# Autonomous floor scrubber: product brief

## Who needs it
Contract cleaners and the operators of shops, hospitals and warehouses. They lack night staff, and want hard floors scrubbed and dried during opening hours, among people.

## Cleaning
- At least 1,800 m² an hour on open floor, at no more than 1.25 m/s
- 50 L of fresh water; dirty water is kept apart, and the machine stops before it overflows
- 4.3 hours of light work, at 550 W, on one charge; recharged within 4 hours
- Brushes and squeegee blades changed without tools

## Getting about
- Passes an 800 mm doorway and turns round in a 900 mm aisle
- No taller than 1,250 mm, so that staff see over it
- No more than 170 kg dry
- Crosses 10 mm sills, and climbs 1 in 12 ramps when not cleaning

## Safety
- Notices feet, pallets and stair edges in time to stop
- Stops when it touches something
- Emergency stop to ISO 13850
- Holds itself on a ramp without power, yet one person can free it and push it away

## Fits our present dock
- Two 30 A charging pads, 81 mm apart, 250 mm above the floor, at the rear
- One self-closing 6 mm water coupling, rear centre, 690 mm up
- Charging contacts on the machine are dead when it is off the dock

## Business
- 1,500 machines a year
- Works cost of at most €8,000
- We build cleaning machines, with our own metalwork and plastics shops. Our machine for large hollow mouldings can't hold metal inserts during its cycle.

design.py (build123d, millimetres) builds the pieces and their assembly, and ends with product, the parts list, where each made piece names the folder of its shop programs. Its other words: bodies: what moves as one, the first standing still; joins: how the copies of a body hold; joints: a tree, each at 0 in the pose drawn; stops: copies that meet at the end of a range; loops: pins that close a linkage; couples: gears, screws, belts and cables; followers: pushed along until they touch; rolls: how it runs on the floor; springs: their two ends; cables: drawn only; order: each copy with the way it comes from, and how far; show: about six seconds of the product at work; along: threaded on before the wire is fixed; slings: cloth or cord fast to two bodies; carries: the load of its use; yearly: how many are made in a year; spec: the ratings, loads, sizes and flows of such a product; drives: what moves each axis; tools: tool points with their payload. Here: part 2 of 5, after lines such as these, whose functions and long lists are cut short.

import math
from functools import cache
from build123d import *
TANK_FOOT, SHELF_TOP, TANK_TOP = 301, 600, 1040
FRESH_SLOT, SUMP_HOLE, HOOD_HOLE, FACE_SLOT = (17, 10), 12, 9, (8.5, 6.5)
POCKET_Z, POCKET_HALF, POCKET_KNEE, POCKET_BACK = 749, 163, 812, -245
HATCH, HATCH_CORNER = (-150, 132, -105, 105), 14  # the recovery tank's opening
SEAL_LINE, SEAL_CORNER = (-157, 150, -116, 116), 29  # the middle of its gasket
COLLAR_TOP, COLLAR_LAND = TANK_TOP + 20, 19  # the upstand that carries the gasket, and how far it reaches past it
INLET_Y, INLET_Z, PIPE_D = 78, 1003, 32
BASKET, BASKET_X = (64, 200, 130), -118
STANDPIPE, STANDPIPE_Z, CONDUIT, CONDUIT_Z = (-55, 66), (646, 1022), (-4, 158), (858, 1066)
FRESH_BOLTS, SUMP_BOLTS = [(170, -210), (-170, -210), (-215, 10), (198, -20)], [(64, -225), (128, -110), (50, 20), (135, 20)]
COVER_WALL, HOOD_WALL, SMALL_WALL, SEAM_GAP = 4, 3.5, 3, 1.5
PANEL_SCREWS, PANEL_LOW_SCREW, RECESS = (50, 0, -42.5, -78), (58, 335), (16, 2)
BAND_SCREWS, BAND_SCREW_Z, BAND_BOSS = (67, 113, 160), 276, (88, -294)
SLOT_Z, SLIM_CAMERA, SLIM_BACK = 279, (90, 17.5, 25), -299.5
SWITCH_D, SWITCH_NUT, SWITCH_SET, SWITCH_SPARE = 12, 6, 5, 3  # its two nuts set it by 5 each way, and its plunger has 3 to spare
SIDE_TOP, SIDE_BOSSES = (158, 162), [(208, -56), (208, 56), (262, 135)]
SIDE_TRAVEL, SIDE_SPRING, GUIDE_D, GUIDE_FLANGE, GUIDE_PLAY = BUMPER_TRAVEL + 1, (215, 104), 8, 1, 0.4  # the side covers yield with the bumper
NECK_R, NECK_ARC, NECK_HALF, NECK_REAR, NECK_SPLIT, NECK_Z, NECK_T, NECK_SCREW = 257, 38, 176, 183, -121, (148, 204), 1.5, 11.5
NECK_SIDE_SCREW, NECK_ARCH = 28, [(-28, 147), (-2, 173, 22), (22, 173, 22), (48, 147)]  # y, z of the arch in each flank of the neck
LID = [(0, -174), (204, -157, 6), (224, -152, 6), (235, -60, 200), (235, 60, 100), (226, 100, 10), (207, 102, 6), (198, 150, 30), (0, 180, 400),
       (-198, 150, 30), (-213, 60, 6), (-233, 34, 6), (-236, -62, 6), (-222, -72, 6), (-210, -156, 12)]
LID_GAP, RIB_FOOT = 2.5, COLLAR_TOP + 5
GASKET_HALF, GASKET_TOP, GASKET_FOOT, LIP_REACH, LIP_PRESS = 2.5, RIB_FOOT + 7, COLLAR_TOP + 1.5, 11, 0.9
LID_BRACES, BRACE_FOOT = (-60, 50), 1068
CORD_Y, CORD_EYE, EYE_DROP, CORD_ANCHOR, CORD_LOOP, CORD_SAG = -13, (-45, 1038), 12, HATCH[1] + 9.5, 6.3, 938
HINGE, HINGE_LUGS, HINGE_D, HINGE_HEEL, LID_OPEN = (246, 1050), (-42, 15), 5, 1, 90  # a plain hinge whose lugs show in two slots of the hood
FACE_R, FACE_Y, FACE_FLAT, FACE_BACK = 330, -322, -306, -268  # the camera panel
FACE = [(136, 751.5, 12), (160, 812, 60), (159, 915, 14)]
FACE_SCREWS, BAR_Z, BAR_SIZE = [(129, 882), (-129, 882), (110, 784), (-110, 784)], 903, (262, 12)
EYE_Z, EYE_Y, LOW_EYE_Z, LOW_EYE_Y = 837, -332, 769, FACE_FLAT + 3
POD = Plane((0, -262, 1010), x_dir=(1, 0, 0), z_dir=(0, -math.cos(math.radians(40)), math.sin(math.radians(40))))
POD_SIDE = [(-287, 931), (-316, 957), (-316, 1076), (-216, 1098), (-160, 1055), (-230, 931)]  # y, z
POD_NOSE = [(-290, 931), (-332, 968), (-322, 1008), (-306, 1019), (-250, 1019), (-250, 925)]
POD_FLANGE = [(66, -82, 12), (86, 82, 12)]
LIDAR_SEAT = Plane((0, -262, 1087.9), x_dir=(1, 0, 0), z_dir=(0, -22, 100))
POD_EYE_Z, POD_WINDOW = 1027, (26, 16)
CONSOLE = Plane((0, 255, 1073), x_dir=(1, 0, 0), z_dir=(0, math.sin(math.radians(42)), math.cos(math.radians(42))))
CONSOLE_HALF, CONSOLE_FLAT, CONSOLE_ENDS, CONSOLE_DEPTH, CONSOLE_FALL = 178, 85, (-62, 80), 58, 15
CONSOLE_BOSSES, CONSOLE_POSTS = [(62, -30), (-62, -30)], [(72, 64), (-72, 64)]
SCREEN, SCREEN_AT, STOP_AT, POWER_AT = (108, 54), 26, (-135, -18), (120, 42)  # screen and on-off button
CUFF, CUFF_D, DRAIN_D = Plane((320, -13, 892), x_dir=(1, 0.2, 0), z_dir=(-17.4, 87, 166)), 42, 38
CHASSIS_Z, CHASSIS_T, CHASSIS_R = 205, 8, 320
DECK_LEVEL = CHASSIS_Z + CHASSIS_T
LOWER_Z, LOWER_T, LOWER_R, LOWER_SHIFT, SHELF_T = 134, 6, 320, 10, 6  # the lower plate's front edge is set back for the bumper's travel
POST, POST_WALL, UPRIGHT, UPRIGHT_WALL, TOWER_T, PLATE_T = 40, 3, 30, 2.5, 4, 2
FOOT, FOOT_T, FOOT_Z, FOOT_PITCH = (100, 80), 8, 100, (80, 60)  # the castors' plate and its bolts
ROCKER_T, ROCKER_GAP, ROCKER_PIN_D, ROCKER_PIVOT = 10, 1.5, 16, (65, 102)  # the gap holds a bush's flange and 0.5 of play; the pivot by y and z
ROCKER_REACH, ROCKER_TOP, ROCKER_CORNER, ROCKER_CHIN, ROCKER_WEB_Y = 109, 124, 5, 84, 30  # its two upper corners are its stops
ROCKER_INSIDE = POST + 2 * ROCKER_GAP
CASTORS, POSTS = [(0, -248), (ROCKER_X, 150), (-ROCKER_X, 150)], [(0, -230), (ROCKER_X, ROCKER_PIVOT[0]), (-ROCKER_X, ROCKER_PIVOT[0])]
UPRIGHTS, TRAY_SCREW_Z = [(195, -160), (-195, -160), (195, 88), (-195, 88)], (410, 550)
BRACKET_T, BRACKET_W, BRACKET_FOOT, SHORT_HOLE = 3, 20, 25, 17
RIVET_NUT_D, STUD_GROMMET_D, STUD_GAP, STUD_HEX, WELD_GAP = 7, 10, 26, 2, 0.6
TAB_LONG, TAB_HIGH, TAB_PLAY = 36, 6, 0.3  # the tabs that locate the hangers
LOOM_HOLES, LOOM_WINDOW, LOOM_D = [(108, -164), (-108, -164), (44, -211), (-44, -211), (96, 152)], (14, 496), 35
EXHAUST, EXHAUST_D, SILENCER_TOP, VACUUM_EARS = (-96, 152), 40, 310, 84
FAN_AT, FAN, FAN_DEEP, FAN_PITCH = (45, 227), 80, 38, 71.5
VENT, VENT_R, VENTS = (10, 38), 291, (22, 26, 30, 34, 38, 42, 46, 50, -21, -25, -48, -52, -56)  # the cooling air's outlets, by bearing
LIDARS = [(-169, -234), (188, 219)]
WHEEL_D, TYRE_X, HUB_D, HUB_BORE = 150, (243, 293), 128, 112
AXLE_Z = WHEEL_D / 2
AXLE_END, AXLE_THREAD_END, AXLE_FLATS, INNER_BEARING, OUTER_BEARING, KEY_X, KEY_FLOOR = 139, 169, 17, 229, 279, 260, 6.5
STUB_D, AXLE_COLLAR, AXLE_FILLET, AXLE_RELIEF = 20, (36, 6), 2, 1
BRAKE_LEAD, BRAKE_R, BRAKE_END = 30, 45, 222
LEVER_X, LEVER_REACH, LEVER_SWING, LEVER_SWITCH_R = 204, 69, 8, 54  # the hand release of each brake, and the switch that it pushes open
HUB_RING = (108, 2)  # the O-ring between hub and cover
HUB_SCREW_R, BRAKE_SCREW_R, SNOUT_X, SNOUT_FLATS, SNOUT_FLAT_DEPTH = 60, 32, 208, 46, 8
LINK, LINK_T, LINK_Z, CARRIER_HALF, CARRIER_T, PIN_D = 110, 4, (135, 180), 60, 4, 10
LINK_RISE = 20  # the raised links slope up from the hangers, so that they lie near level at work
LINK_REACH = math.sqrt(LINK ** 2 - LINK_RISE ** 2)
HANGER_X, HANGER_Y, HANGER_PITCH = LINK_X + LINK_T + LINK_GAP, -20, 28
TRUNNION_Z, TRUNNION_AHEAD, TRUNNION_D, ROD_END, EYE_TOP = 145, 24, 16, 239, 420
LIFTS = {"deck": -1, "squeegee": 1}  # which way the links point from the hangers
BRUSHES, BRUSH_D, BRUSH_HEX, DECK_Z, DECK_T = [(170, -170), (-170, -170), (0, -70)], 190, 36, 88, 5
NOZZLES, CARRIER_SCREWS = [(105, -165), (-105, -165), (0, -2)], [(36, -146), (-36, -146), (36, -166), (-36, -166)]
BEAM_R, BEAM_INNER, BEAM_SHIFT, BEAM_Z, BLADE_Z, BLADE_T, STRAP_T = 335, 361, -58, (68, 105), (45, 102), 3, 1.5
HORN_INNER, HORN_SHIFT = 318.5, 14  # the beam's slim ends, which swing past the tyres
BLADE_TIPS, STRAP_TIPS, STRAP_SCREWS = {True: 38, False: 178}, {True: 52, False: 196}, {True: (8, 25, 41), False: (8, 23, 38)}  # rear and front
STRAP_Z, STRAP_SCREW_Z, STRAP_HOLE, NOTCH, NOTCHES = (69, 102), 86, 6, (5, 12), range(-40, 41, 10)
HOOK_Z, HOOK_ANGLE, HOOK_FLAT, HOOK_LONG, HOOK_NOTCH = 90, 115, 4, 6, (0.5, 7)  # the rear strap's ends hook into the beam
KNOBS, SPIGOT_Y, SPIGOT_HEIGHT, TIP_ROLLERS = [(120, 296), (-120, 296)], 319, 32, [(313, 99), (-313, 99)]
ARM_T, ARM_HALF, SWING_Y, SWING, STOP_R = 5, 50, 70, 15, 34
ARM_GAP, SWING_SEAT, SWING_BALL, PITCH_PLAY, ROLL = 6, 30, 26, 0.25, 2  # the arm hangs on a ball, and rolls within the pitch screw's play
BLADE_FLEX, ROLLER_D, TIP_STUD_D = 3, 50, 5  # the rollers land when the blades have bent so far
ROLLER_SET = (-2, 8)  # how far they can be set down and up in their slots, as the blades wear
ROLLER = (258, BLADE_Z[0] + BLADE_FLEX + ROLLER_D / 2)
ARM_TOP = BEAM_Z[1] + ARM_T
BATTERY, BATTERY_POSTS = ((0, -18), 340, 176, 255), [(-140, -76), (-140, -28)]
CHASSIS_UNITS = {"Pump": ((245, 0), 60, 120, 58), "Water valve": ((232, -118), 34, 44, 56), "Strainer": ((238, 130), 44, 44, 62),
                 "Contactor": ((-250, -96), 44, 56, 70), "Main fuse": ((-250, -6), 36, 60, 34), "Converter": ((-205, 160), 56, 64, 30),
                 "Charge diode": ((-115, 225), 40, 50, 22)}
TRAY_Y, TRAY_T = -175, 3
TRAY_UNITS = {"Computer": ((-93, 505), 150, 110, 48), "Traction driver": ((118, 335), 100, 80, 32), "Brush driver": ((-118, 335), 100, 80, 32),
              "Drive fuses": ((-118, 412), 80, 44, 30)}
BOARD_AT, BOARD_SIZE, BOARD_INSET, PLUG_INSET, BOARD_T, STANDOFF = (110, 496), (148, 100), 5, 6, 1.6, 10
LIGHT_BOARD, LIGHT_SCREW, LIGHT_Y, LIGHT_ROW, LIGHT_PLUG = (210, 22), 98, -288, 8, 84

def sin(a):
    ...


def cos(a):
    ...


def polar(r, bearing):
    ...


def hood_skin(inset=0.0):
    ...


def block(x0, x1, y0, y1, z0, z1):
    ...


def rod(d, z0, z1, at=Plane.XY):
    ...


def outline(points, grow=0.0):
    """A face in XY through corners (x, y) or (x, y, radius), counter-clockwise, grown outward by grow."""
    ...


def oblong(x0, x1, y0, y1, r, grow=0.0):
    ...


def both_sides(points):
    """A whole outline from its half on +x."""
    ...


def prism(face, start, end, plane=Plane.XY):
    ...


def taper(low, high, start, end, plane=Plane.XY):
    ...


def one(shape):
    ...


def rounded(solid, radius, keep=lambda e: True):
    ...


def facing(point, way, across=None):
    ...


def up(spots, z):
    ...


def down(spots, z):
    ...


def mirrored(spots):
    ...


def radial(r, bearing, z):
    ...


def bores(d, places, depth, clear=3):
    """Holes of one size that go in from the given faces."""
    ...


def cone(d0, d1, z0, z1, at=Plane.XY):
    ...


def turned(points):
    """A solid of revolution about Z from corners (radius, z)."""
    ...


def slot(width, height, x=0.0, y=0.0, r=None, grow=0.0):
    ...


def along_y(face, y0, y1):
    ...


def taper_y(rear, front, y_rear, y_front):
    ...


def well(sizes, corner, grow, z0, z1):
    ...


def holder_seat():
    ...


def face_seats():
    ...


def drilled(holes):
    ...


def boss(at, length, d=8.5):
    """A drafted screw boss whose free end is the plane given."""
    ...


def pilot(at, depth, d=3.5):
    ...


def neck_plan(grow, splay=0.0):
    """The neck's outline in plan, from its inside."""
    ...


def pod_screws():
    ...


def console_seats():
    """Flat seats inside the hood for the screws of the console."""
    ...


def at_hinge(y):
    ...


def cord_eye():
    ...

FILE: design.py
def lid_ribs():
    # Two braces against the vacuum, of which the far one stands on the collar, and a fin for the cord
    (x, z), edge, seal = CORD_EYE, HATCH[3], SEAL_LINE[3]
    ends = [(seal - GASKET_HALF - 0.5, GASKET_TOP + 0.5), (seal, GASKET_TOP + 0.5), (seal, 1135)]
    feet = [(edge - 9, BRACE_FOOT), (edge - 4, COLLAR_TOP), (seal - GASKET_HALF - 1, COLLAR_TOP)], [(seal - GASKET_HALF - 1, BRACE_FOOT)]
    braces = [prism(outline(both_sides(foot + ends)), at - 2, at + 2, Plane.YZ) & taper(slot(1.8, 300, at, 0, 0.3), slot(3.2, 300, at, 0, 0.3), COLLAR_TOP - 1, 1136) for at, foot in zip(LID_BRACES, feet)]
    fin = along_y(outline([(x - 11, z - EYE_DROP, 10), (x + 12, z - EYE_DROP, 10), (LID_BRACES[1], BRACE_FOOT + 4), (LID_BRACES[1], 1135), (LID_BRACES[0], 1135), (LID_BRACES[0], BRACE_FOOT + 1)]), CORD_Y - 3, CORD_Y + 3)
    fin &= taper(slot(200, 2.8, 0, CORD_Y, 0.3), slot(200, 4.9, 0, CORD_Y, 0.3), z - EYE_DROP - 1, 1136)
    return [rib & hood_skin(1) for rib in (*braces, fin)]


def make_lid(holes=True):
    with BuildPart() as lid:
        add(hood_skin() & prism(outline(LID), 1000, 1150))
        add(hood_skin(HOOD_WALL), mode=Mode.SUBTRACT)
        rib = taper(oblong(*SEAL_LINE, SEAL_CORNER, 0.9), oblong(*SEAL_LINE, SEAL_CORNER, 1.8), RIB_FOOT, 1135)  # carries the gasket
        add(rib.cut(taper(oblong(*SEAL_LINE, SEAL_CORNER, -0.9), oblong(*SEAL_LINE, SEAL_CORNER, -1.8), RIB_FOOT - 1, 1136)) & hood_skin(1))
        x, z = HINGE
        lug = outline([(x - 48, z + 26), (x - 5, z - 5, 4), (x + 5.5, z - 5, 4.5), (x + 5.5, z + 3, 3), (x + HINGE_HEEL, z + 7), (x + HINGE_HEEL, z + 60), (x - 49, z + 60)])
        add([along_y(lug, y - 3, y + 3) & taper(slot(160, 3.8, x, y), slot(160, 5.2, x, y), z - 6, z + 62) & hood_skin(0.5) for y in HINGE_LUGS])
        add(lid_ribs())
        if holes:
            add(bores(HINGE_D + 0.2, [at_hinge(y + 2) for y in HINGE_LUGS], 6) + bores(6, [cord_eye()], 6), mode=Mode.SUBTRACT)
    return lid.part


def under_lip(grow):
    return taper(oblong(*SEAL_LINE, SEAL_CORNER, LIP_REACH + grow), oblong(*SEAL_LINE, SEAL_CORNER, GASKET_HALF - 0.5 + grow), COLLAR_TOP - LIP_PRESS, RIB_FOOT)


def make_lid_gasket():
    # A channel on the lid's rib, with a lip of 0.9 that points outward and is drawn unbent: 2 N lay it on the collar, against the lid's 7 N,
    # and the vacuum presses it on
    def ring(half, z0, z1):
        return well(SEAL_LINE, SEAL_CORNER, half, z0, z1).cut(well(SEAL_LINE, SEAL_CORNER, -half, z0 - 1, z1 + 1))
    with BuildPart() as gasket:
        add(ring(GASKET_HALF, GASKET_FOOT, GASKET_TOP))
        add(under_lip(0).cut(under_lip(-1.5)))
        add(ring(0.7, RIB_FOOT, GASKET_TOP + 1), mode=Mode.SUBTRACT)
    return gasket.part


def basket_form(inset):
    wide, long, deep = BASKET
    return taper(slot(wide - 6, long - 6, r=9, grow=-inset), slot(wide, long, r=12, grow=-inset), inset - deep, 2 + inset / 4)


def make_basket():
    """1.4 litres; it hangs on the collar by its two ears."""
    (wide, long, deep), wall = BASKET, 2
    with BuildPart() as basket:
        add(basket_form(0))
        add(prism(slot(36, long + 22, r=4), 0, 2))
        add(basket_form(wall), mode=Mode.SUBTRACT)
        with BuildSketch(Plane.XY.offset(-deep)):
            with GridLocations(0, 9, 1, 19):
                SlotOverall(40, 3)
        extrude(amount=wall, mode=Mode.SUBTRACT)
        add(basket_mouth(), mode=Mode.SUBTRACT)
    return basket.part


def basket_mouth():
    y, z = INLET_Y, INLET_Z - COLLAR_TOP - 17
    return prism(outline([(y - 16, z, 6), (y + 8, z, 6), (y + 10, 10), (y - 18, 10)]), -40, -20, Plane.YZ)


# ---------------------------------------------------------------- camera panel, lidar pod and console
def face_cylinder(inset):
    return rod(2 * (FACE_R - inset), 700, 950, Plane((0, FACE_Y + FACE_R, 0), x_dir=(0, 1, 0), z_dir=(0, 0, 1)))


@cache
def face_form(inset):
    edge = both_sides(FACE)
    form = taper_y(outline(edge, -inset), outline(edge, -2.5 - inset), POCKET_BACK + 1, FACE_Y - 10) & face_cylinder(inset)
    flat = prism(outline([(-400, 700), (FACE_FLAT, 700), (FACE_FLAT, 886), (FACE_Y - 6, 897), (-400, 899)], inset), -200, 200, Plane.YZ)
    recess = taper_y(slot(132, 64, 0, 750, 4, inset), slot(144, 72, 0, 750, 4, inset), LOW_EYE_Y + inset, FACE_FLAT - 3 + inset)
    form = form.cut(flat, recess)
    eyes = taper_y(slot(148, 82, 0, 845, 6, -inset), slot(124, 34, 0, EYE_Z, 6, -inset), FACE_FLAT + 4 + inset, EYE_Y + inset)
    lip = taper_y(slot(150, 44, 0, 805, 5, -inset), slot(126, 17, 0, 805, 5, -inset), FACE_FLAT + 4.5 + inset, EYE_Y + 7 + inset)
    return one(form.fuse(eyes, lip))


def light_slot(grow, y0, y1):
    return along_y(slot(*BAR_SIZE, 0, BAR_Z, grow=grow), y0, y1)


def screw_wells():
    return [cone(12, 13.5, 3, 70, at) for at in face_seats()]


def camera_posts():
    return [facing((x, EYE_Y + SMALL_WALL + 25, EYE_Z), (0, 1, 0)) for x in (52, -52)]


def make_camera_panel():
    with BuildPart() as panel:
        add(face_form(0) & block(-200, 200, -400, FACE_BACK, 700, 950))
        add(face_form(SMALL_WALL), mode=Mode.SUBTRACT)
        add([cone(16.5, 18.5, 0, 70, at) & face_form(1) for at in face_seats()])
        add([boss(at, 26.5, 6) for at in camera_posts()])
        lights = [facing((x, LIGHT_Y, BAR_Z - 13), (0, 1, 0)) for x in (LIGHT_SCREW, -LIGHT_SCREW)]
        add([boss(at, 30, 6) & face_form(1) for at in lights])
        add([pilot(at, 24, 2.4) for at in camera_posts()] + [pilot(at, 12, 2.4) for at in lights] + screw_wells() + [prism(slot(*FACE_SLOT), -1, 5, at) for at in face_seats()], mode=Mode.SUBTRACT)
        windows = [slot(32, 23, 37, EYE_Z, 9), slot(32, 23, -37, EYE_Z, 9), slot(13, 13, 0, EYE_Z, 6)]
        add([along_y(w, EYE_Y - 1, EYE_Y + SMALL_WALL + 0.1) for w in windows] + [along_y(slot(84, 10, 0, 805), EYE_Y, EYE_Y + 11)], mode=Mode.SUBTRACT)
        add([along_y(slot(26, 16, 0, LOW_EYE_Z), LOW_EYE_Y - 1, LOW_EYE_Y + 4), light_slot(0, -340, -280)], mode=Mode.SUBTRACT)
    return panel.part


def make_light_bar():
    with BuildPart() as bar:
        add(light_slot(-0.1, -340, -280) & face_cylinder(0))
        add(face_cylinder(SMALL_WALL + 0.5), mode=Mode.SUBTRACT)
    return bar.part


@cache
def pod_form(inset):
    def lump(side, root, tip, r):
        sides = POD * along_y(outline(both_sides([(root / 2 - inset, -50), (tip / 2 - inset, 90)])), -200, 200)
        return rounded(prism(outline(side[::-1], -inset), -100, 100, Plane.YZ) & sides, r - inset, lambda e: POD.to_local_coords(e.center()).Z > -14)
    return one(lump(POD_SIDE, 104, 74, 5).fuse(lump(POD_NOSE, 82, 68, 4)))


def pod_eyes():
    """The outer faces at the pod's forward and downward windows."""
    (y0, z0), (y1, z1) = POD_NOSE[:2]
    chin = facing((0, y1 + (y0 - y1) * 0.3, z1 + (z0 - z1) * 0.3), (0, z0 - z1, y1 - y0), (1, 0, 0))
    return [facing((0, POD_SIDE[2][0], POD_EYE_Z), (0, -1, 0)), chin]


def lidar_screws():
    return [facing(LIDAR_SEAT.from_local_coords((x, y, 0)), LIDAR_SEAT.z_dir) for x, y in mirrored([(27, -34), (27, 34)])]


def pod_holes():
    return [(5.5, [at.offset(3.3) for at in pod_screws()], 6), (3.4, lidar_screws(), 5), (18, pod_eyes()[1:], 5)]


def make_lidar_pod(holes=True):
    edge = both_sides(POD_FLANGE)
    with BuildPart() as pod:
        plate = taper(outline(edge, 1), outline(edge, -2), -50, 30, POD)
        add(plate & hood_skin(-3.3))
        rim = (taper(outline(edge, 0.8), outline(edge, -2.2), -50, 30, POD) & hood_skin(-11)).cut(taper(outline(edge, -5.5), outline(edge, -4.5), -51, 31, POD))
        add(rim.cut(taper(slot(70, 100, 0, -100, 1), slot(90, 100, 0, -100, 1), -52, 32, POD)))
        add(pod_form(0))
        add(pod_form(SMALL_WALL), mode=Mode.SUBTRACT)
        add(hood_skin(-0.3), mode=Mode.SUBTRACT)
        add(pod_openings(), mode=Mode.SUBTRACT)
        if holes:
            add(drilled(pod_holes()), mode=Mode.SUBTRACT)
    return pod.part


def pod_openings():
    """For the lidar and the forward camera; both are cored along the pull."""
    shapes = LIDAR_SEAT.offset(-1.5) * Face(Wire([Edge.make_ellipse(31.5, 33.5)])), pod_eyes()[0].offset(-1.5) * slot(*POD_WINDOW)
    return [Solid.extrude(shape, POD.z_dir * 6).translate(POD.z_dir * -3) for shape in shapes]


@cache
def console_form(inset):
    s0, s1 = CONSOLE_ENDS
    fall = (CONSOLE_HALF + 20 - CONSOLE_FLAT) * sin(CONSOLE_FALL) / cos(CONSOLE_FALL)
    crown = outline(both_sides([(CONSOLE_HALF + 20, -120), (CONSOLE_HALF + 20, -fall), (CONSOLE_FLAT, 0, 60)]), -inset)
    plan = (-CONSOLE_HALF, CONSOLE_HALF, s0, s1)
    form = along_y(crown, -200, 200) & taper(oblong(*plan, 40, 1 - inset), oblong(*plan, 40, -3 - inset), -CONSOLE_DEPTH - 20, 2)
    return CONSOLE * rounded(form, 9 - inset, lambda e: e.center().Z > -40)


def on_wing(x, y):
    """A place on one of the console's two sloping ends."""
    fall = math.copysign(CONSOLE_FALL, x)
    return facing(CONSOLE.from_local_coords((x, y, (CONSOLE_FLAT - abs(x)) * sin(CONSOLE_FALL) / cos(CONSOLE_FALL))), CONSOLE.z_dir * cos(fall) + CONSOLE.x_dir * sin(fall))


def stop_seat():
    return on_wing(*STOP_AT)


def console_holes():
    return [(22.5, [stop_seat(), on_wing(*POWER_AT)], 6)]


def console_posts():
    return [facing(CONSOLE.from_local_coords((x, y, -CONSOLE_DEPTH)), -CONSOLE.z_dir) for x, y in CONSOLE_POSTS]


def make_console(holes=True):
    with BuildPart() as console:
        add(console_form(0) & prism(slot(500, 400, r=1), -CONSOLE_DEPTH, 10, CONSOLE))
        add(console_form(SMALL_WALL), mode=Mode.SUBTRACT)
        add([boss(at, CONSOLE_DEPTH - 1, 6) for at in console_posts()] + [cone(8.5, 9.5, -CONSOLE_DEPTH + 5, -1, facing(CONSOLE.from_local_coords((x, y, 0)), CONSOLE.z_dir)) for x, y in CONSOLE_BOSSES])
        add(hood_skin(-0.3), mode=Mode.SUBTRACT)
        add([pilot(at, 24, 2.4) for at in console_posts()] + [pilot(at, 30) & console_form(SMALL_WALL - 0.3) for at in console_seats()], mode=Mode.SUBTRACT)
        add(prism(slot(*SCREEN, 0, SCREEN_AT, 3), -5, 2, CONSOLE), mode=Mode.SUBTRACT)
        if holes:
            add(drilled(console_holes()), mode=Mode.SUBTRACT)
    return console.part


# ---------------------------------------------------------------- frame
def ell(foot, leg, t, r):
    """The section of an angle whose outer corner is the origin."""
    return outline([(0, 0, r + t), (foot, 0), (foot, t), (t, t, r), (t, leg), (0, leg)])


def channel(half, leg, t, r):
    return outline(both_sides([(half, 0, r + t), (half, leg), (half - t, leg), (half - t, t, r)]))


def holes_at(d, spots):
    return [Pos(*spot) * Face(Wire.make_circle(d / 2)) for spot in spots]


def lift_y(name):
    """Where a lift's links pivot on the hanger and on the carrier, and where its actuator stands."""
    way = LIFTS[name]
    fixed = HANGER_Y + way * HANGER_PITCH / 2
    return fixed, fixed + way * LINK_REACH, fixed + way * (LINK_REACH + TRUNNION_AHEAD)


def ears(centre, length):
    return [(centre[0], centre[1] + way * (length / 2 + 7)) for way in (1, -1)]


def battery_bolts():
    (x, y), long, wide, high = BATTERY
    return mirrored([(long / 2 + 14, y - 70), (long / 2 + 14, y + 70)])


def tower_bolts():
    return [(x, lift_y(name)[2] + dy) for name in LIFTS for x, dy in mirrored([(48, -12), (48, 12)])]


def lidar_bolts(x, y):
    along = Vector(-y, x).normalized() * 32
    return [(x + along.X, y + along.Y), (x - along.X, y - along.Y)]


CAMERA_BOLTS = mirrored([(22, SLIM_BACK + 17)])
FAN_BOLTS = mirrored([(FAN_PITCH / 2, FAN_PITCH / 2), (FAN_PITCH / 2, -FAN_PITCH / 2)])


def fan_bolts():
    return [(FAN_AT[0] + x, FAN_AT[1] + y) for x, y in FAN_BOLTS]


def make_chassis_plate():
    with BuildPart() as plate:
        with BuildSketch():
            Circle(CHASSIS_R)
            add(holes_at(LOOM_D, LOOM_HOLES) + holes_at(44, [(0, lift_y(name)[2]) for name in LIFTS] + [EXHAUST]) + holes_at(47, LIDARS), mode=Mode.SUBTRACT)
            with Locations(*mirrored([(HANGER_X + (CHASSIS_T + TAB_PLAY) / 2, HANGER_Y)])):  # the hangers stand against the inner sides of their slots
                Rectangle(CHASSIS_T + TAB_PLAY, TAB_LONG + TAB_PLAY, mode=Mode.SUBTRACT)
            add(holes_at(FAN - 4, [FAN_AT]) + holes_at(4, fan_bolts()) + [Rot(0, 0, bearing) * slot(*VENT, 0, -VENT_R, 4) for bearing in VENTS], mode=Mode.SUBTRACT)
            add(holes_at(6, battery_bolts() + tower_bolts()), mode=Mode.SUBTRACT)
            units = [spot for centre, wide, long, high in CHASSIS_UNITS.values() for spot in ears(centre, long)]
            add(holes_at(5, units + CAMERA_BOLTS + [spot for at in LIDARS for spot in lidar_bolts(*at)]), mode=Mode.SUBTRACT)
        extrude(amount=CHASSIS_T)
    return plate.part


def make_lower_plate():
    """It is pushed back against the fronts of the posts for welding, and has room on their other sides."""
    with BuildPart() as plate:
        with BuildSketch():
            Circle(LOWER_R)
            add([Pos(0, LOWER_SHIFT) * Face(Wire.make_circle(LOWER_R))], mode=Mode.INTERSECT)
            well = [(108, 330), (108, 22, 5), (140, 22, 8), (140, -50, 8), (96, -50, 8), (96, -110, 8), (224, -110, 40), (224, -224, 52), (30, -224, 5), (30, -200, 5)]
            add([outline(both_sides(well[::-1])), oblong(-330, 330, 190, 330, 1), oblong(-72, 72, -330, LOWER_SHIFT - 287, 6)], mode=Mode.SUBTRACT)
            add([slot(120, 128, x, 0, 10) for x in (290, -290)], mode=Mode.SUBTRACT)  # for the wheels
            add([slot(POST + WELD_GAP, POST + WELD_GAP, x, y + WELD_GAP / 2, 3) for x, y in POSTS], mode=Mode.SUBTRACT)
            with Locations(*[(x, y + SIDE_TRAVEL / 2) for x, y in mirrored(SIDE_BOSSES)]):
                SlotOverall(GUIDE_D + SIDE_TRAVEL, GUIDE_D + GUIDE_PLAY, rotation=90, mode=Mode.SUBTRACT)
            seat = STUD_GAP - STUD_HEX  # a window for each side cover's spring, which sits on a tongue
            window = outline(both_sides([(11, -14, 2), (11, seat), (5, seat), (5, seat - 9, 1.5)]))
            add([Pos(*at) * window for at in mirrored([SIDE_SPRING])], mode=Mode.SUBTRACT)
        extrude(amount=LOWER_T)
    return plate.part


def vacuum_bolts():
    return [(STANDPIPE[0] + x, STANDPIPE[1] + y) for x, y in (polar(VACUUM_EARS, b) for b in (55, 175, 295))]


def make_shelf():
    with BuildPart() as shelf:
        with BuildSketch():
            with Locations((0, -16)):
                Circle(310)
            add(outline([(215, -330), (330, -330), (330, -192, 10), (215, -192, 10), (215, 126, 30), (121, 220, 30), (-101, 220, 30), (-253, 68, 30), (-330, 68), (-330, -330)]), mode=Mode.INTERSECT)
            middle = sum(map(Vector, FRESH_BOLTS), Vector()) / len(FRESH_BOLTS)  # the slots point at it, and so keep the tank centred whatever its shrinkage
            add([facing((*at, 0), (0, 0, 1), Vector(at) - middle) * slot(*FRESH_SLOT) for at in FRESH_BOLTS], mode=Mode.SUBTRACT)
            add(holes_at(SUMP_HOLE, SUMP_BOLTS) + holes_at(5, vacuum_bolts()) + holes_at(44, [STANDPIPE]) + holes_at(LOOM_D, [CONDUIT]), mode=Mode.SUBTRACT)
            add(slot(110, 150, -75, -105, 20), mode=Mode.SUBTRACT)
        extrude(amount=SHELF_T)
    return shelf.part


def rocker_tail():
    """What both sides of a rocker share behind the pivot, by y and z: they butt on the castor's foot and lie on top of it."""
    edge, end, seat = CASTORS[1][1] - FOOT[1] / 2 - 2, ROCKER_PIVOT[0] + ROCKER_REACH, FOOT_Z + FOOT_T
    return [(edge, FOOT_Z - 2, 3), (edge, seat), (end, seat), (end, ROCKER_TOP, ROCKER_CORNER)]


def rocker_swing():
    """The angle at which a corner meets the lower plate."""
    along, high = ROCKER_REACH - ROCKER_CORNER, ROCKER_TOP - ROCKER_CORNER - ROCKER_PIVOT[1]
    return round(math.degrees(math.asin((LOWER_Z - ROCKER_CORNER - ROCKER_PIVOT[1]) / math.hypot(along, high)) - math.atan2(high, along)), 2)


def make_rocker():
    """The outer side, which carries axle and brake; the faces that the axle clamps are masked from the powder."""
    nose, low = ROCKER_PIVOT[0] - ROCKER_REACH, AXLE_Z - BRAKE_R + 1
    with BuildPart() as rocker:
        with BuildSketch():
            add(outline([(nose, ROCKER_TOP, ROCKER_CORNER), (nose, AXLE_Z - 20, 12), (-18, low, 12), (24, low, 12), (LEVER_REACH + 15, AXLE_Z - 15, 12), *rocker_tail()]))
            add(holes_at(ROCKER_PIN_D + 2, [ROCKER_PIVOT]), mode=Mode.SUBTRACT)
            add(holes_at(6.6, [(0, AXLE_Z + BRAKE_SCREW_R), (0, AXLE_Z - BRAKE_SCREW_R), (-BRAKE_LEAD, AXLE_Z), (LEVER_REACH, AXLE_Z)]), mode=Mode.SUBTRACT)
        extrude(amount=ROCKER_T)
        with BuildSketch():
            with Locations((0, AXLE_Z)):
                Circle(STUB_D / 2 + 0.15)
                Rectangle(AXLE_FLATS + 0.3, 2 * STUB_D, mode=Mode.INTERSECT)
        extrude(amount=ROCKER_T, mode=Mode.SUBTRACT)
    return rocker.part


def make_rocker_cheek():
    """The inner side; it ends behind the axle, and so leaves room for the nut's socket."""
    nose = ROCKER_WEB_Y - 6
    with BuildPart() as cheek:
        with BuildSketch():
            add(outline([(nose, ROCKER_TOP, 3), (nose, ROCKER_CHIN, 3), (ROCKER_PIVOT[0] + 30, ROCKER_CHIN, 12), *rocker_tail()]))
            add(holes_at(ROCKER_PIN_D + 2, [ROCKER_PIVOT]), mode=Mode.SUBTRACT)
        extrude(amount=ROCKER_T)
    return cheek.part


def make_rocker_web():
    """It ties the two sides ahead of the post, and takes the twist of the overhung wheel; x points outward."""
    half, top = ROCKER_INSIDE / 2, ROCKER_TOP - 4
    with BuildPart() as web:
        with BuildSketch():
            add(outline([(-half, top), (-half, ROCKER_CHIN), (half - 8, AXLE_Z - 30, 5), (half, AXLE_Z - 30), (half, top)]))
        extrude(amount=FOOT_T / 2, both=True)
    return web.part


def make_hanger():
    with BuildPart() as hanger:
        with BuildSketch():
            half = HANGER_PITCH / 2 + 16
            add(outline(both_sides([(half, LINK_Z[0] - LINK_RISE - 16, 10), (half, CHASSIS_Z), (TAB_LONG / 2, CHASSIS_Z), (TAB_LONG / 2, CHASSIS_Z + TAB_HIGH)])))
            add(holes_at(PIN_D + 0.1, mirrored([(HANGER_PITCH / 2, z - LINK_RISE) for z in LINK_Z])), mode=Mode.SUBTRACT)
        extrude(amount=LINK_T)
    return hanger.part


def make_tube(side, wall, length, nuts=()):
    with BuildPart() as tube:
        with BuildSketch():
            RectangleRounded(side, side, 2 * wall)
            RectangleRounded(side - 2 * wall, side - 2 * wall, wall, mode=Mode.SUBTRACT)
        extrude(amount=length)
        for z in nuts:
            add(rod(RIVET_NUT_D, -wall - 1, 1, facing((0, -side / 2, z), (0, -1, 0))), mode=Mode.SUBTRACT)
    return tube.part


def make_castor_post():
    return make_tube(POST, POST_WALL, CHASSIS_Z - FOOT_Z - FOOT_T)


def make_rocker_post():
    with BuildPart() as post:
        add(make_tube(POST, POST_WALL, CHASSIS_Z - ROCKER_CHIN))
        add(rod(ROCKER_PIN_D + 0.1, -POST, POST, facing((0, 0, ROCKER_PIVOT[1] - ROCKER_CHIN), (1, 0, 0))), mode=Mode.SUBTRACT)
    return post.part


def make_upright():
    return make_tube(UPRIGHT, UPRIGHT_WALL, SHELF_TOP - SHELF_T - DECK_LEVEL, [z - DECK_LEVEL for z in TRAY_SCREW_Z])


FOOT_BOLTS = mirrored([(FOOT_PITCH[0] / 2, FOOT_PITCH[1] / 2), (FOOT_PITCH[0] / 2, -FOOT_PITCH[1] / 2)])


def make_castor_foot():
    with BuildPart() as foot:
        with BuildSketch():
            RectangleRounded(FOOT[0] + 4, FOOT[1] + 4, 8)
            add(holes_at(8, FOOT_BOLTS) + holes_at(6.6, [(0, 8)]), mode=Mode.SUBTRACT)
        extrude(amount=FOOT_T)
    return foot.part


def make_bracket(reach, hole):
    """An angle with its hole at the origin; its foot lies reach below, and points to -z."""
    with BuildPart() as bracket:
        add(prism(ell(BRACKET_FOOT, reach + 10, BRACKET_T, 3), -BRACKET_W / 2, BRACKET_W / 2, Plane((0, -reach, 0), x_dir=(0, 0, -1), z_dir=(1, 0, 0))))
        Cylinder(hole / 2, 10, mode=Mode.SUBTRACT)
    return bracket.part


BRACKETS = {"Short bracket": (SHORT_HOLE, RIVET_NUT_D), "Band bracket": (BAND_SCREW_Z - DECK_LEVEL, RIVET_NUT_D), "Panel bracket": (PANEL_LOW_SCREW[1] - DECK_LEVEL, RIVET_NUT_D),
            "Bumper bracket": (SHORT_HOLE, STUD_GROMMET_D), "Switch bracket": (SHORT_HOLE, SWITCH_D + 0.5), "Front band bracket": (BAND_SCREW_Z - DECK_LEVEL, 5)}


def neck_screws():
    z = CHASSIS_Z - SHORT_HOLE
    return [radial(NECK_R + NECK_T, b, z) for b in (NECK_SCREW, -NECK_SCREW)], [facing((s * (NECK_HALF + NECK_T), NECK_SIDE_SCREW, z), (s, 0, 0)) for s in (1, -1)]


def make_neck(front):
    with BuildPart() as neck:
        with BuildSketch(Plane.XY.offset(NECK_Z[0])):
            add(neck_plan(NECK_T))
            add(neck_plan(0), mode=Mode.SUBTRACT)
            add(oblong(-300, 300, NECK_SPLIT - 0.5, 300, 1) if front else oblong(-300, 300, -300, NECK_SPLIT + 0.5, 1), mode=Mode.SUBTRACT)
        extrude(amount=NECK_Z[1] - NECK_Z[0])
        add(bores(6.5, neck_screws()[not front], 4), mode=Mode.SUBTRACT)
        if not front:
            add(prism(outline(NECK_ARCH[::-1]), -200, 200, Plane.YZ), mode=Mode.SUBTRACT)
    return neck.part


def make_tower_bracket():
    with BuildPart() as bracket:
        add(along_y(Pos(22, 0) * ell(38, EYE_TOP + 16 - DECK_LEVEL, TOWER_T, 4), -22, 22))
        add(bores(6.6, up([(48, -12), (48, 12)], 4), 5) + bores(PIN_D + 0.1, [facing((26, 0, EYE_TOP - DECK_LEVEL), (1, 0, 0))], 5), mode=Mode.SUBTRACT)
    return bracket.part


def tray_units():
    return {name: [(x + way * (long / 2 + 7), z) for way in (1, -1)] for name, ((x, z), long, wide, high) in TRAY_UNITS.items()}


def board_holes():
    return mirrored([(BOARD_SIZE[0] / 2 - BOARD_INSET, way * (BOARD_SIZE[1] / 2 - BOARD_INSET)) for way in (1, -1)])


def make_tray():
    with BuildPart() as tray:
        with BuildSketch():
            add(outline(both_sides([(0, EYE_TOP + 22), (54, EYE_TOP + 22, 6), (54, 288, 6), (212, 288, 6), (212, 564, 6)])))
            add(holes_at(6.5, mirrored([(UPRIGHTS[0][0], z) for z in TRAY_SCREW_Z])) + holes_at(RIVET_NUT_D, [s for spots in tray_units().values() for s in spots]), mode=Mode.SUBTRACT)
            add(holes_at(4.2, [(BOARD_AT[0] + x, BOARD_AT[1] + z) for x, z in board_holes()]) + holes_at(LOOM_D, [LOOM_WINDOW]), mode=Mode.SUBTRACT)
        extrude(amount=TRAY_T)
    return tray.part


def make_board(size, holes):
    with BuildPart() as board:
        with BuildSketch():
            Rectangle(*size)
            add(holes_at(3.2, holes), mode=Mode.SUBTRACT)
        extrude(amount=BOARD_T)
    return board.part


LIGHT_HOLES = [(LIGHT_SCREW, -5), (-LIGHT_SCREW, -5)]
CAMERA_TAPS = (22.5, -22.5)  # the two M3 holes in the back of a depth camera


def slim_screws():
    return [facing((x, SLIM_BACK + PLATE_T, SLOT_Z + 2), (0, 1, 0)) for x in CAMERA_TAPS]

def make_camera_bracket():
    with BuildPart() as bracket:
        add(prism(ell(28, SLOT_Z + 10 - DECK_LEVEL, PLATE_T, 2), -32, 32, Plane((0, SLIM_BACK, DECK_LEVEL), x_dir=(0, 1, 0), z_dir=(1, 0, 0))))
        add(bores(5.5, up(CAMERA_BOLTS, DECK_LEVEL + 2), 3) + bores(3.4, slim_screws(), 3), mode=Mode.SUBTRACT)
    return bracket.part


def make_camera_plate():
    with BuildPart() as plate:
        with BuildSketch():
            RectangleRounded(118, 18, 3)
            add(holes_at(3.4, [(x, 0) for x in (*CAMERA_TAPS, 52, -52)]), mode=Mode.SUBTRACT)
        extrude(amount=PLATE_T)
    return plate.part


def make_console_plate():
    with BuildPart() as plate:
        with BuildSketch():
            add(oblong(-CONSOLE_HALF, CONSOLE_HALF, -60, CONSOLE_ENDS[1], 40))
            with Locations((0, -186)):
                Circle(240, mode=Mode.SUBTRACT)
            add(oblong(-200, 200, -100, 0, 1), mode=Mode.SUBTRACT)
            add(holes_at(3.4, CONSOLE_POSTS), mode=Mode.SUBTRACT)
        extrude(amount=PLATE_T)
    return plate.part


def make_hinge_bracket():
    half, (x, z) = (HINGE_LUGS[1] - HINGE_LUGS[0]) / 2 - 2.5, HINGE
    with BuildPart() as bracket:
        add(prism(channel(half, z - TANK_TOP + 5, STRAP_T, 1.5), -40, 5, Plane.YZ))
        add(along_y(outline([(-40, -1), (-6, -1), (-6, 3.5), (5, 6, 2), (5, z - TANK_TOP + 5, 5), (-40, z - TANK_TOP + 5, 3)]), -50, 50), mode=Mode.INTERSECT)
        add(bores(5.5, up([(-30, -14), (-30, 14)], 1.5), 2) + [rod(HINGE_D - 0.03, -50, 50, facing((0, 0, z - TANK_TOP), (0, 1, 0)))], mode=Mode.SUBTRACT)
    return bracket.part


def holder_frame():
    return CUFF.offset(92)


def make_cuff_holder(holes=True):
    at, seat = holder_frame(), holder_seat()
    foot = at.to_local_coords(seat.origin)
    inward = facing(at.origin, at.z_dir, seat.origin - at.origin)
    with BuildPart() as holder:
        add(cone(CUFF_D + 7, CUFF_D + 6.4, 0, 18, at))
        add(taper(slot(44, 4.4, 42, 0, 0.5), slot(44, 3.6, 42, 0, 0.5), 0, 18, inward) & rod(200, 1, 100, seat))
        add(taper(slot(90, 23, 45, 0, 0.5), slot(90, 22, 45, 0, 0.5), 0, foot.Z + 10, inward) & rod(200, 0, 4, seat))
        add(cone(CUFF_D - 0.4, CUFF_D, -0.1, 18.1, at), mode=Mode.SUBTRACT)
        add(taper(slot(31, 30, 0, 20, 0.5), slot(32, 30, 0, 20, 0.5), -1, 19, at), mode=Mode.SUBTRACT)
        if holes:
            add(bores(5.5, [seat.offset(4)], 5), mode=Mode.SUBTRACT)
    return holder.part


# ---------------------------------------------------------------- wheel drive, with z along the robot's x
TIGHT = 0.02  # seats of the bearings 6004 and 6002: N7 in the hub, and half of that, m5, on the axle
COLLAR_END = NECK_HALF + AXLE_COLLAR[1]
AXLE = [(0, AXLE_END), (STUB_D / 2 - 1, AXLE_END), (STUB_D / 2, AXLE_END + 1), (STUB_D / 2, NECK_HALF), (AXLE_COLLAR[0] / 2 - 0.5, NECK_HALF), (AXLE_COLLAR[0] / 2, NECK_HALF + 0.5),
        (AXLE_COLLAR[0] / 2, COLLAR_END), (12.5, COLLAR_END, AXLE_FILLET), (12.5, INNER_BEARING - 1), (12, INNER_BEARING), (10 + TIGHT / 4, INNER_BEARING),
        (10 + TIGHT / 4, OUTER_BEARING - 0.5), (9.5, OUTER_BEARING), (7.5 + TIGHT / 4, OUTER_BEARING), (7.5 + TIGHT / 4, OUTER_BEARING + 8.5), (7, OUTER_BEARING + 9), (0, OUTER_BEARING + 9)]
AXLE_BORE, DRILL_POINT, LEAD_WINDOW, WINDOW_WIDE, KEY, NUT_X = (9, 111), 0.18, (241, 262), 8, (6, 20), 272


def make_axle():
    with BuildPart() as axle:
        with BuildSketch(Plane.XZ):
            add(outline(AXLE))
        revolve(axis=Axis.Z)
        add(Solid.make_torus(STUB_D / 2, AXLE_RELIEF, Plane.XY.offset(NECK_HALF - AXLE_RELIEF)) & rod(STUB_D, 0, NECK_HALF + 1), mode=Mode.SUBTRACT)
        add([block(x, x + 5, -12, 12, AXLE_END, NECK_HALF) for x in (AXLE_FLATS / 2, -AXLE_FLATS / 2 - 5)], mode=Mode.SUBTRACT)
        d, floor = AXLE_BORE[0], AXLE_END + AXLE_BORE[1]
        add(turned([(0, AXLE_END), (d / 2, AXLE_END), (d / 2, floor), (0, floor + DRILL_POINT * d)]).rotate(Axis.Z, 180), mode=Mode.SUBTRACT)
        with BuildSketch(facing((0, 0, sum(LEAD_WINDOW) / 2), (-1, 0, 0), (0, 0, 1))):  # the motor's 6 mm cable sweeps through this window into the bore, at a radius of 20
            SlotOverall(LEAD_WINDOW[1] - LEAD_WINDOW[0], WINDOW_WIDE)
        extrude(amount=12, mode=Mode.SUBTRACT)
        with BuildSketch(facing((KEY_FLOOR, 0, KEY_X), (1, 0, 0), (0, 0, 1))):
            SlotOverall(KEY[1], KEY[0])
        extrude(amount=5, mode=Mode.SUBTRACT)
    return axle.part


def hub_bolts():
    return [polar(HUB_SCREW_R, 60 * k) for k in range(6)]


HUB = [(HUB_BORE / 2 + 0.5, TYRE_X[0]), (HUB_D / 2, TYRE_X[0]), (HUB_D / 2, TYRE_X[1] - 2), (HUB_D / 2 - 1, TYRE_X[1] - 1), (0, TYRE_X[1] - 1), (0, OUTER_BEARING + 10), (13, OUTER_BEARING + 10),
       (13, OUTER_BEARING + 9), (16 - TIGHT / 2, OUTER_BEARING + 9), (16 - TIGHT / 2, OUTER_BEARING + 0.5), (16.5, OUTER_BEARING), (HUB_BORE / 2, OUTER_BEARING), (HUB_BORE / 2, TYRE_X[0] + 1.2)]
SPIGOT_R, SPIGOT_END = HUB_BORE / 2 - 0.03, TYRE_X[0] + 5.7
HUB_COVER = [(18, SNOUT_X), (25.5, SNOUT_X), (26, SNOUT_X + 0.5), (26, TYRE_X[0] - 6), (HUB_D / 2, TYRE_X[0] - 6), (HUB_D / 2, TYRE_X[0]), (SPIGOT_R, TYRE_X[0]), (SPIGOT_R, SPIGOT_END - 0.4),
             (SPIGOT_R - 0.4, SPIGOT_END), (51, SPIGOT_END), (51, TYRE_X[0] + 2), (21.5, TYRE_X[0] + 2), (21 - TIGHT / 2, TYRE_X[0] + 1.5), (21 - TIGHT / 2, INNER_BEARING), (17.5, INNER_BEARING), (17.5, SNOUT_X + 0.5)]
HUB_GROOVE = (HUB_BORE / 2 - 0.8 * HUB_RING[1], TYRE_X[0] + 1.5, TYRE_X[0] + 4.2)  # root, from and to: the O-ring is squeezed by 20%, and fills 73% of it


def make_wheel_hub():
    with BuildPart() as hub:
        with BuildSketch(Plane.XZ):
            add(outline(HUB))
        revolve(axis=Axis.Z)
        add(bores(4, down(hub_bolts(), TYRE_X[0]), 14), mode=Mode.SUBTRACT)
    return hub.part


def make_hub_cover():
    with BuildPart() as cover:
        with BuildSketch(Plane.XZ):
            add(outline(HUB_COVER))
        revolve(axis=Axis.Z)
        root, z0, z1 = HUB_GROOVE
        add(turned([(root, z0), (SPIGOT_R + 1, z0), (SPIGOT_R + 1, z1), (root, z1)]), mode=Mode.SUBTRACT)
        add(bores(4.5, down(hub_bolts(), TYRE_X[0] - 6), 6), mode=Mode.SUBTRACT)
        add([block(x, x + 6, -20, 20, SNOUT_X, SNOUT_X + SNOUT_FLAT_DEPTH) for x in (SNOUT_FLATS / 2, -SNOUT_FLATS / 2 - 6)], mode=Mode.SUBTRACT)
    return cover.part


def make_tyre():
    with BuildPart() as tyre:
        with BuildSketch(Plane.XZ):
            add(outline([(HUB_D / 2 + 0.05, TYRE_X[0]), (WHEEL_D / 2, TYRE_X[0], 6), (WHEEL_D / 2, TYRE_X[1], 6), (HUB_D / 2 + 0.05, TYRE_X[1])]))
        revolve(axis=Axis.Z)
    return tyre.part


# ---------------------------------------------------------------- lifts and brush deck
def make_link():
    with BuildPart() as link:
        with BuildSketch():
            with Locations((LINK / 2, 0)):
                SlotCenterToCenter(LINK, 24)
            add(holes_at(PIN_D + 2, [(0, 0), (LINK, 0)]), mode=Mode.SUBTRACT)
        extrude(amount=LINK_T)
    return link.part


CARRIER_FOOT = {"deck": DECK_Z + DECK_T, "squeegee": ARM_TOP + ARM_GAP}


def make_carrier(name):
    fixed, pivot, actuator = lift_y(name)
    z0, top = CARRIER_FOOT[name], LINK_Z[1] + 14
    y0, y1 = (actuator - 17, pivot + 15) if name == "deck" else (SWING_Y - 18, actuator + 17)
    with BuildPart() as carrier:
        add(along_y(Pos(0, z0) * channel(CARRIER_HALF, top - z0, CARRIER_T, 4), y0, y1))
        add(prism(outline([(y0, 0), (y1, 0), (y1, top, 10), (y0, top, 10)]), -70, 70, Plane.YZ), mode=Mode.INTERSECT)
        with BuildSketch(Plane.YZ):
            add(holes_at(PIN_D + 0.1, [(pivot, z) for z in LINK_Z]) + holes_at(TRUNNION_D + 0.1, [(actuator, TRUNNION_Z)]))
        extrude(amount=70, both=True, mode=Mode.SUBTRACT)
        with BuildSketch(Plane.XY.offset(z0)):
            add(holes_at(19, [(0, actuator)]))
            add(holes_at(6.6, CARRIER_SCREWS) if name == "deck" else holes_at(11, [(0, SWING_Y)]) + holes_at(8, [(0, SWING_Y + STOP_R)]))
        extrude(amount=CARRIER_T, mode=Mode.SUBTRACT)
    return carrier.part


TRUNNION_HALF, TRUNNION_FLATS, CLIP_AT, CLIP_GROOVE = CARRIER_HALF + 4.5, (12, 22), CARRIER_HALF + 0.2, (12, 1.4)


def make_trunnion():
    with BuildPart() as bar:
        Cylinder(TRUNNION_D / 2, 2 * TRUNNION_HALF)
        chamfer(bar.edges().filter_by(GeomType.CIRCLE), 0.5)
        (root, wide), (across, long) = CLIP_GROOVE, TRUNNION_FLATS
        for z in (CLIP_AT, -CLIP_AT - wide):  # grooves for E-clips DIN 6799-12
            add(rod(20, z, z + wide).cut(rod(root, z - 1, z + 2)), mode=Mode.SUBTRACT)
        add([block(x, x + 3, -9, 9, -long / 2, long / 2) for x in (across / 2, -across / 2 - 3)] + [rod(8.2, -9, 9, Plane.YZ)], mode=Mode.SUBTRACT)
    return bar.part


def make_spring(d, wire, length):
    with BuildPart() as spring:
        Cylinder(d / 2, length, align=(Align.CENTER, Align.CENTER, Align.MIN))
        Hole(d / 2 - wire)
    return spring.part


def motor_bolts(x=0, y=0):
    return [(x + u, y + v) for u, v in (polar(36, 45 + 90 * k) for k in range(4))]


def make_deck_plate():
    with BuildPart() as deck:
        with BuildSketch():
            with Locations(*BRUSHES):
                Circle(BRUSH_D / 2 + 3)
            add(outline(both_sides([(120, -190), (170, -78), (70, -48)])))
            add(slot(130, 140, 0, -250, 50), mode=Mode.SUBTRACT)
            add(slot(20, 40, 0, lift_y("deck")[2] - 10), mode=Mode.SUBTRACT)
            add(holes_at(40.5, BRUSHES) + holes_at(5.5, [s for at in BRUSHES for s in motor_bolts(*at)]) + holes_at(6.6, CARRIER_SCREWS) + holes_at(10, NOZZLES), mode=Mode.SUBTRACT)
        extrude(amount=DECK_T)
    return deck.part


HUB_HEIGHT, MOTOR_SHAFT, HUB_KEYWAY = 13, 14, (5, 9.3)


def make_brush_hub():
    with BuildPart() as hub:
        with BuildSketch():
            RegularPolygon(BRUSH_HEX / 2, 6, major_radius=False)
            Circle(MOTOR_SHAFT / 2, mode=Mode.SUBTRACT)
            Rectangle(*HUB_KEYWAY[::-1], align=(Align.MIN, Align.CENTER), mode=Mode.SUBTRACT)  # keyway DIN 6885
        extrude(amount=HUB_HEIGHT)
    return hub.part


# ---------------------------------------------------------------- squeegee
def disc(r, y=0.0):
    return Pos(0, y) * Rot(0, 0, -90) * Face(Wire.make_circle(r))


def behind(y):
    return outline([(-400, y), (400, y), (400, 400), (-400, 400)])


def crescent(inset):
    ahead = disc(BEAM_INNER + inset, BEAM_SHIFT) & disc(HORN_INNER + inset, HORN_SHIFT)
    return (disc(BEAM_R - inset).cut(ahead) & behind(BLADE_TIPS[True] + 2 + inset)).face()


def strap_screws(rear, out=0.0):
    """Faces of the beam at the blades' screws, looking away from it."""
    r, y, way = (BEAM_R + out, 0, 1) if rear else (BEAM_INNER - out, BEAM_SHIFT, -1)
    return [facing((r * sin(a), y + r * cos(a), STRAP_SCREW_Z), (way * sin(a), way * cos(a), 0)) for a, in mirrored(zip(STRAP_SCREWS[rear]))]


def beam_holes():
    return [(RIVET_NUT_D, strap_screws(True) + strap_screws(False), 4)]


def strap_end():
    """The rear strap's inner face at its left end, with x along it toward the hook and y away from the beam."""
    r = BEAM_R + BLADE_T
    a = math.degrees(math.acos((STRAP_TIPS[True] + HOOK_FLAT + 3) / r))
    return Plane((r * sin(a), r * cos(a), 0), x_dir=(cos(a), -sin(a), 0), z_dir=(0, 0, 1))


def hook_leg():
    """The inner face of the hook's leg, with x toward its tip."""
    return Plane(strap_end().location * Pos(HOOK_FLAT, -STRAP_T) * Rot(0, 0, -HOOK_ANGLE) * Pos(0, STRAP_T))


def left_and_right(solid):
    return [solid, solid.mirror(Plane.YZ)]


def beam_sockets():
    hook = taper(*(oblong(-3, HOOK_LONG + 0.5, -0.15, STRAP_T + 0.4, 0.5, grow) for grow in (0, 0.2)), HOOK_Z - 0.5, BEAM_Z[1] + 2, hook_leg())
    return bores(7, up(KNOBS, BEAM_Z[1]), 12) + bores(TIP_STUD_D, up(TIP_ROLLERS, BEAM_Z[1]), 10.5) + left_and_right(hook)


def make_squeegee_beam(holes=True):
    z0, z1 = BEAM_Z
    with BuildPart() as beam:
        add(taper(crescent(-0.15), crescent(0.2), z0, z1))
        add(taper(crescent(3.05), crescent(3.4), z0 - 1, z1 - 4), mode=Mode.SUBTRACT)
        add([cone(13, 14, z1 - 15, z1 - 1, at) for at in up(KNOBS, 0)] + [cone(10, 11, z1 - 13, z1 - 1, at) for at in up(TIP_ROLLERS, 0)])
        add(left_and_right(taper(*(oblong(2.5, HOOK_LONG + 2.3, -2, STRAP_T + 2.2, 1.5, grow) for grow in (0, 0.2)), HOOK_Z - 2.5, z1 - 1, hook_leg())))  # keeps the hooks' slots blind
        spigot = up([(0, SPIGOT_Y)], z1)[0]
        add(cone(PIPE_D - 0.4, PIPE_D - 1, -1, SPIGOT_HEIGHT, spigot))
        add(cone(PIPE_D - 8, PIPE_D - 7.2, -5, SPIGOT_HEIGHT + 1, spigot), mode=Mode.SUBTRACT)
        add(beam_sockets(), mode=Mode.SUBTRACT)
        if holes:
            add(drilled(beam_holes()), mode=Mode.SUBTRACT)
    return beam.part


def arc_strip(r, t, y, tip, z0, z1):
    half = math.degrees(math.acos((tip - y) / r))
    return Solid.revolve(Pos(0, y) * Rot(0, 0, 90 - half) * (Plane.XZ * outline([(r, z0), (r + t, z0), (r + t, z1), (r, z1)])), 2 * half, Axis((0, y, 0), (0, 0, 1)))


def make_blade(rear):
    with BuildPart() as blade:
        add(arc_strip(BEAM_R, BLADE_T, 0, BLADE_TIPS[rear], *BLADE_Z) if rear else arc_strip(BEAM_INNER - BLADE_T, BLADE_T, BEAM_SHIFT, BLADE_TIPS[rear], *BLADE_Z))
        add(bores(STRAP_HOLE, strap_screws(rear, BLADE_T), 5), mode=Mode.SUBTRACT)
        if rear:  # notches for the strap's hooks
            add(left_and_right(strap_end() * block(*HOOK_NOTCH, -6, 2, HOOK_Z - 0.5, 110)), mode=Mode.SUBTRACT)
        else:  # notches let the water in
            add([Pos(0, BEAM_SHIFT) * Rot(0, 0, a) * block(-NOTCH[0] / 2, NOTCH[0] / 2, BEAM_INNER - 10, BEAM_INNER + 10, 0, BLADE_Z[0] + NOTCH[1]) for a in NOTCHES], mode=Mode.SUBTRACT)
    return blade.part


def make_strap(rear):
    with BuildPart() as strap:
        if rear:
            end, t = strap_end(), STRAP_T
            bend = Solid.revolve(end * Pos(HOOK_FLAT) * (Plane.YZ * outline([(0, HOOK_Z), (t, HOOK_Z), (t, STRAP_Z[1]), (0, STRAP_Z[1])])), HOOK_ANGLE, Axis(end.from_local_coords((HOOK_FLAT, -t)), (0, 0, -1)))
            add(arc_strip(BEAM_R + BLADE_T, t, 0, end.origin.Y, *STRAP_Z))
            for part in (end * block(0, HOOK_FLAT - 1, 0, t, *STRAP_Z), end * block(0, HOOK_FLAT, 0, t, HOOK_Z, STRAP_Z[1]), bend, hook_leg() * block(0, HOOK_LONG, 0, t, HOOK_Z, STRAP_Z[1])):
                add(left_and_right(part))
        else:
            add(arc_strip(BEAM_INNER - BLADE_T - STRAP_T, STRAP_T, BEAM_SHIFT, STRAP_TIPS[rear], *STRAP_Z))
        add(bores(STRAP_HOLE, strap_screws(rear, BLADE_T + STRAP_T), 3), mode=Mode.SUBTRACT)
    return strap.part


ROLLER_X = 46


def make_swing_arm():
    y, z = ROLLER
    edge = [(0, SWING_Y - 26), (ARM_HALF, SWING_Y - 26, 40), (ARM_HALF, y - 90, 30), (26, y - 40, 10), (26, y - 18), (ROLLER_X - 16, y - 18), (ROLLER_X - 16, y + 24, 2), (138, y + 24, 10), (138, 310, 10), (24, 326, 4), (20, 298, 12)]
    with BuildPart() as arm:
        with BuildSketch(Plane.XY.offset(BEAM_Z[1])):
            add(outline(both_sides(edge)))
            add(holes_at(SWING_SEAT, [(0, SWING_Y)]) + holes_at(6.6, KNOBS), mode=Mode.SUBTRACT)
            with Locations((0, SWING_Y)):
                for r, wide in ((STOP_R, 10.2), (round(lift_y("squeegee")[2] - SWING_Y), 19.2)):  # for the pitch screw, which also ends the swing, and for the lift screw's head
                    SlotArc(Edge.make_circle(r, start_angle=90 - SWING, end_angle=90 + SWING), wide, mode=Mode.SUBTRACT)
        extrude(amount=ARM_T)
        tabs = Pos(0, ARM_TOP) * Rot(0, 0, 180) * channel(ROLLER_X, ARM_TOP - z + 13, ARM_T, 5)
        add(along_y(tabs, y - 18, y + 16))
        with BuildSketch(Plane.YZ):
            with Locations((y, z + sum(ROLLER_SET) / 2)):
                SlotCenterToCenter(ROLLER_SET[1] - ROLLER_SET[0], 8.4, rotation=90)
        extrude(amount=60, both=True, mode=Mode.SUBTRACT)
    return arm.part


SWING_JOURNAL = ARM_T + 2 * ARM_GAP
SWING_HEX, SWING_THREAD_END = 30, SWING_JOURNAL + 2.4
SWING_PIN = [(0, -5), (8, -5), (8, SWING_JOURNAL - 0.5), (7.5, SWING_JOURNAL), (5, SWING_JOURNAL), (5, SWING_JOURNAL + 16), (4, SWING_JOURNAL + 17), (0, SWING_JOURNAL + 17)]
PITCH_HEX, PITCH_COLLAR, PITCH_GRIP, PITCH_GROOVE, PITCH_THREAD_END = 17, 2.5, ARM_T + 2 * PITCH_PLAY, (8, 1.1), 4.4
PITCH_SCREW = [(0, -9), (4.5, -9), (5, -8.5), (5, 0), (4, 0), (4, 17), (3, 18), (0, 18)]


def make_swing_pin():
    """Turned from hexagon bar."""
    with BuildPart() as pin:
        with BuildSketch(Plane.XZ):
            add(outline(SWING_PIN))
        revolve(axis=Axis.Z)
        with BuildSketch(Plane.XY.offset(SWING_PIN[0][1])):
            RegularPolygon(SWING_HEX / 2, 6, major_radius=False)
        extrude(amount=-SWING_PIN[0][1])
    return pin.part
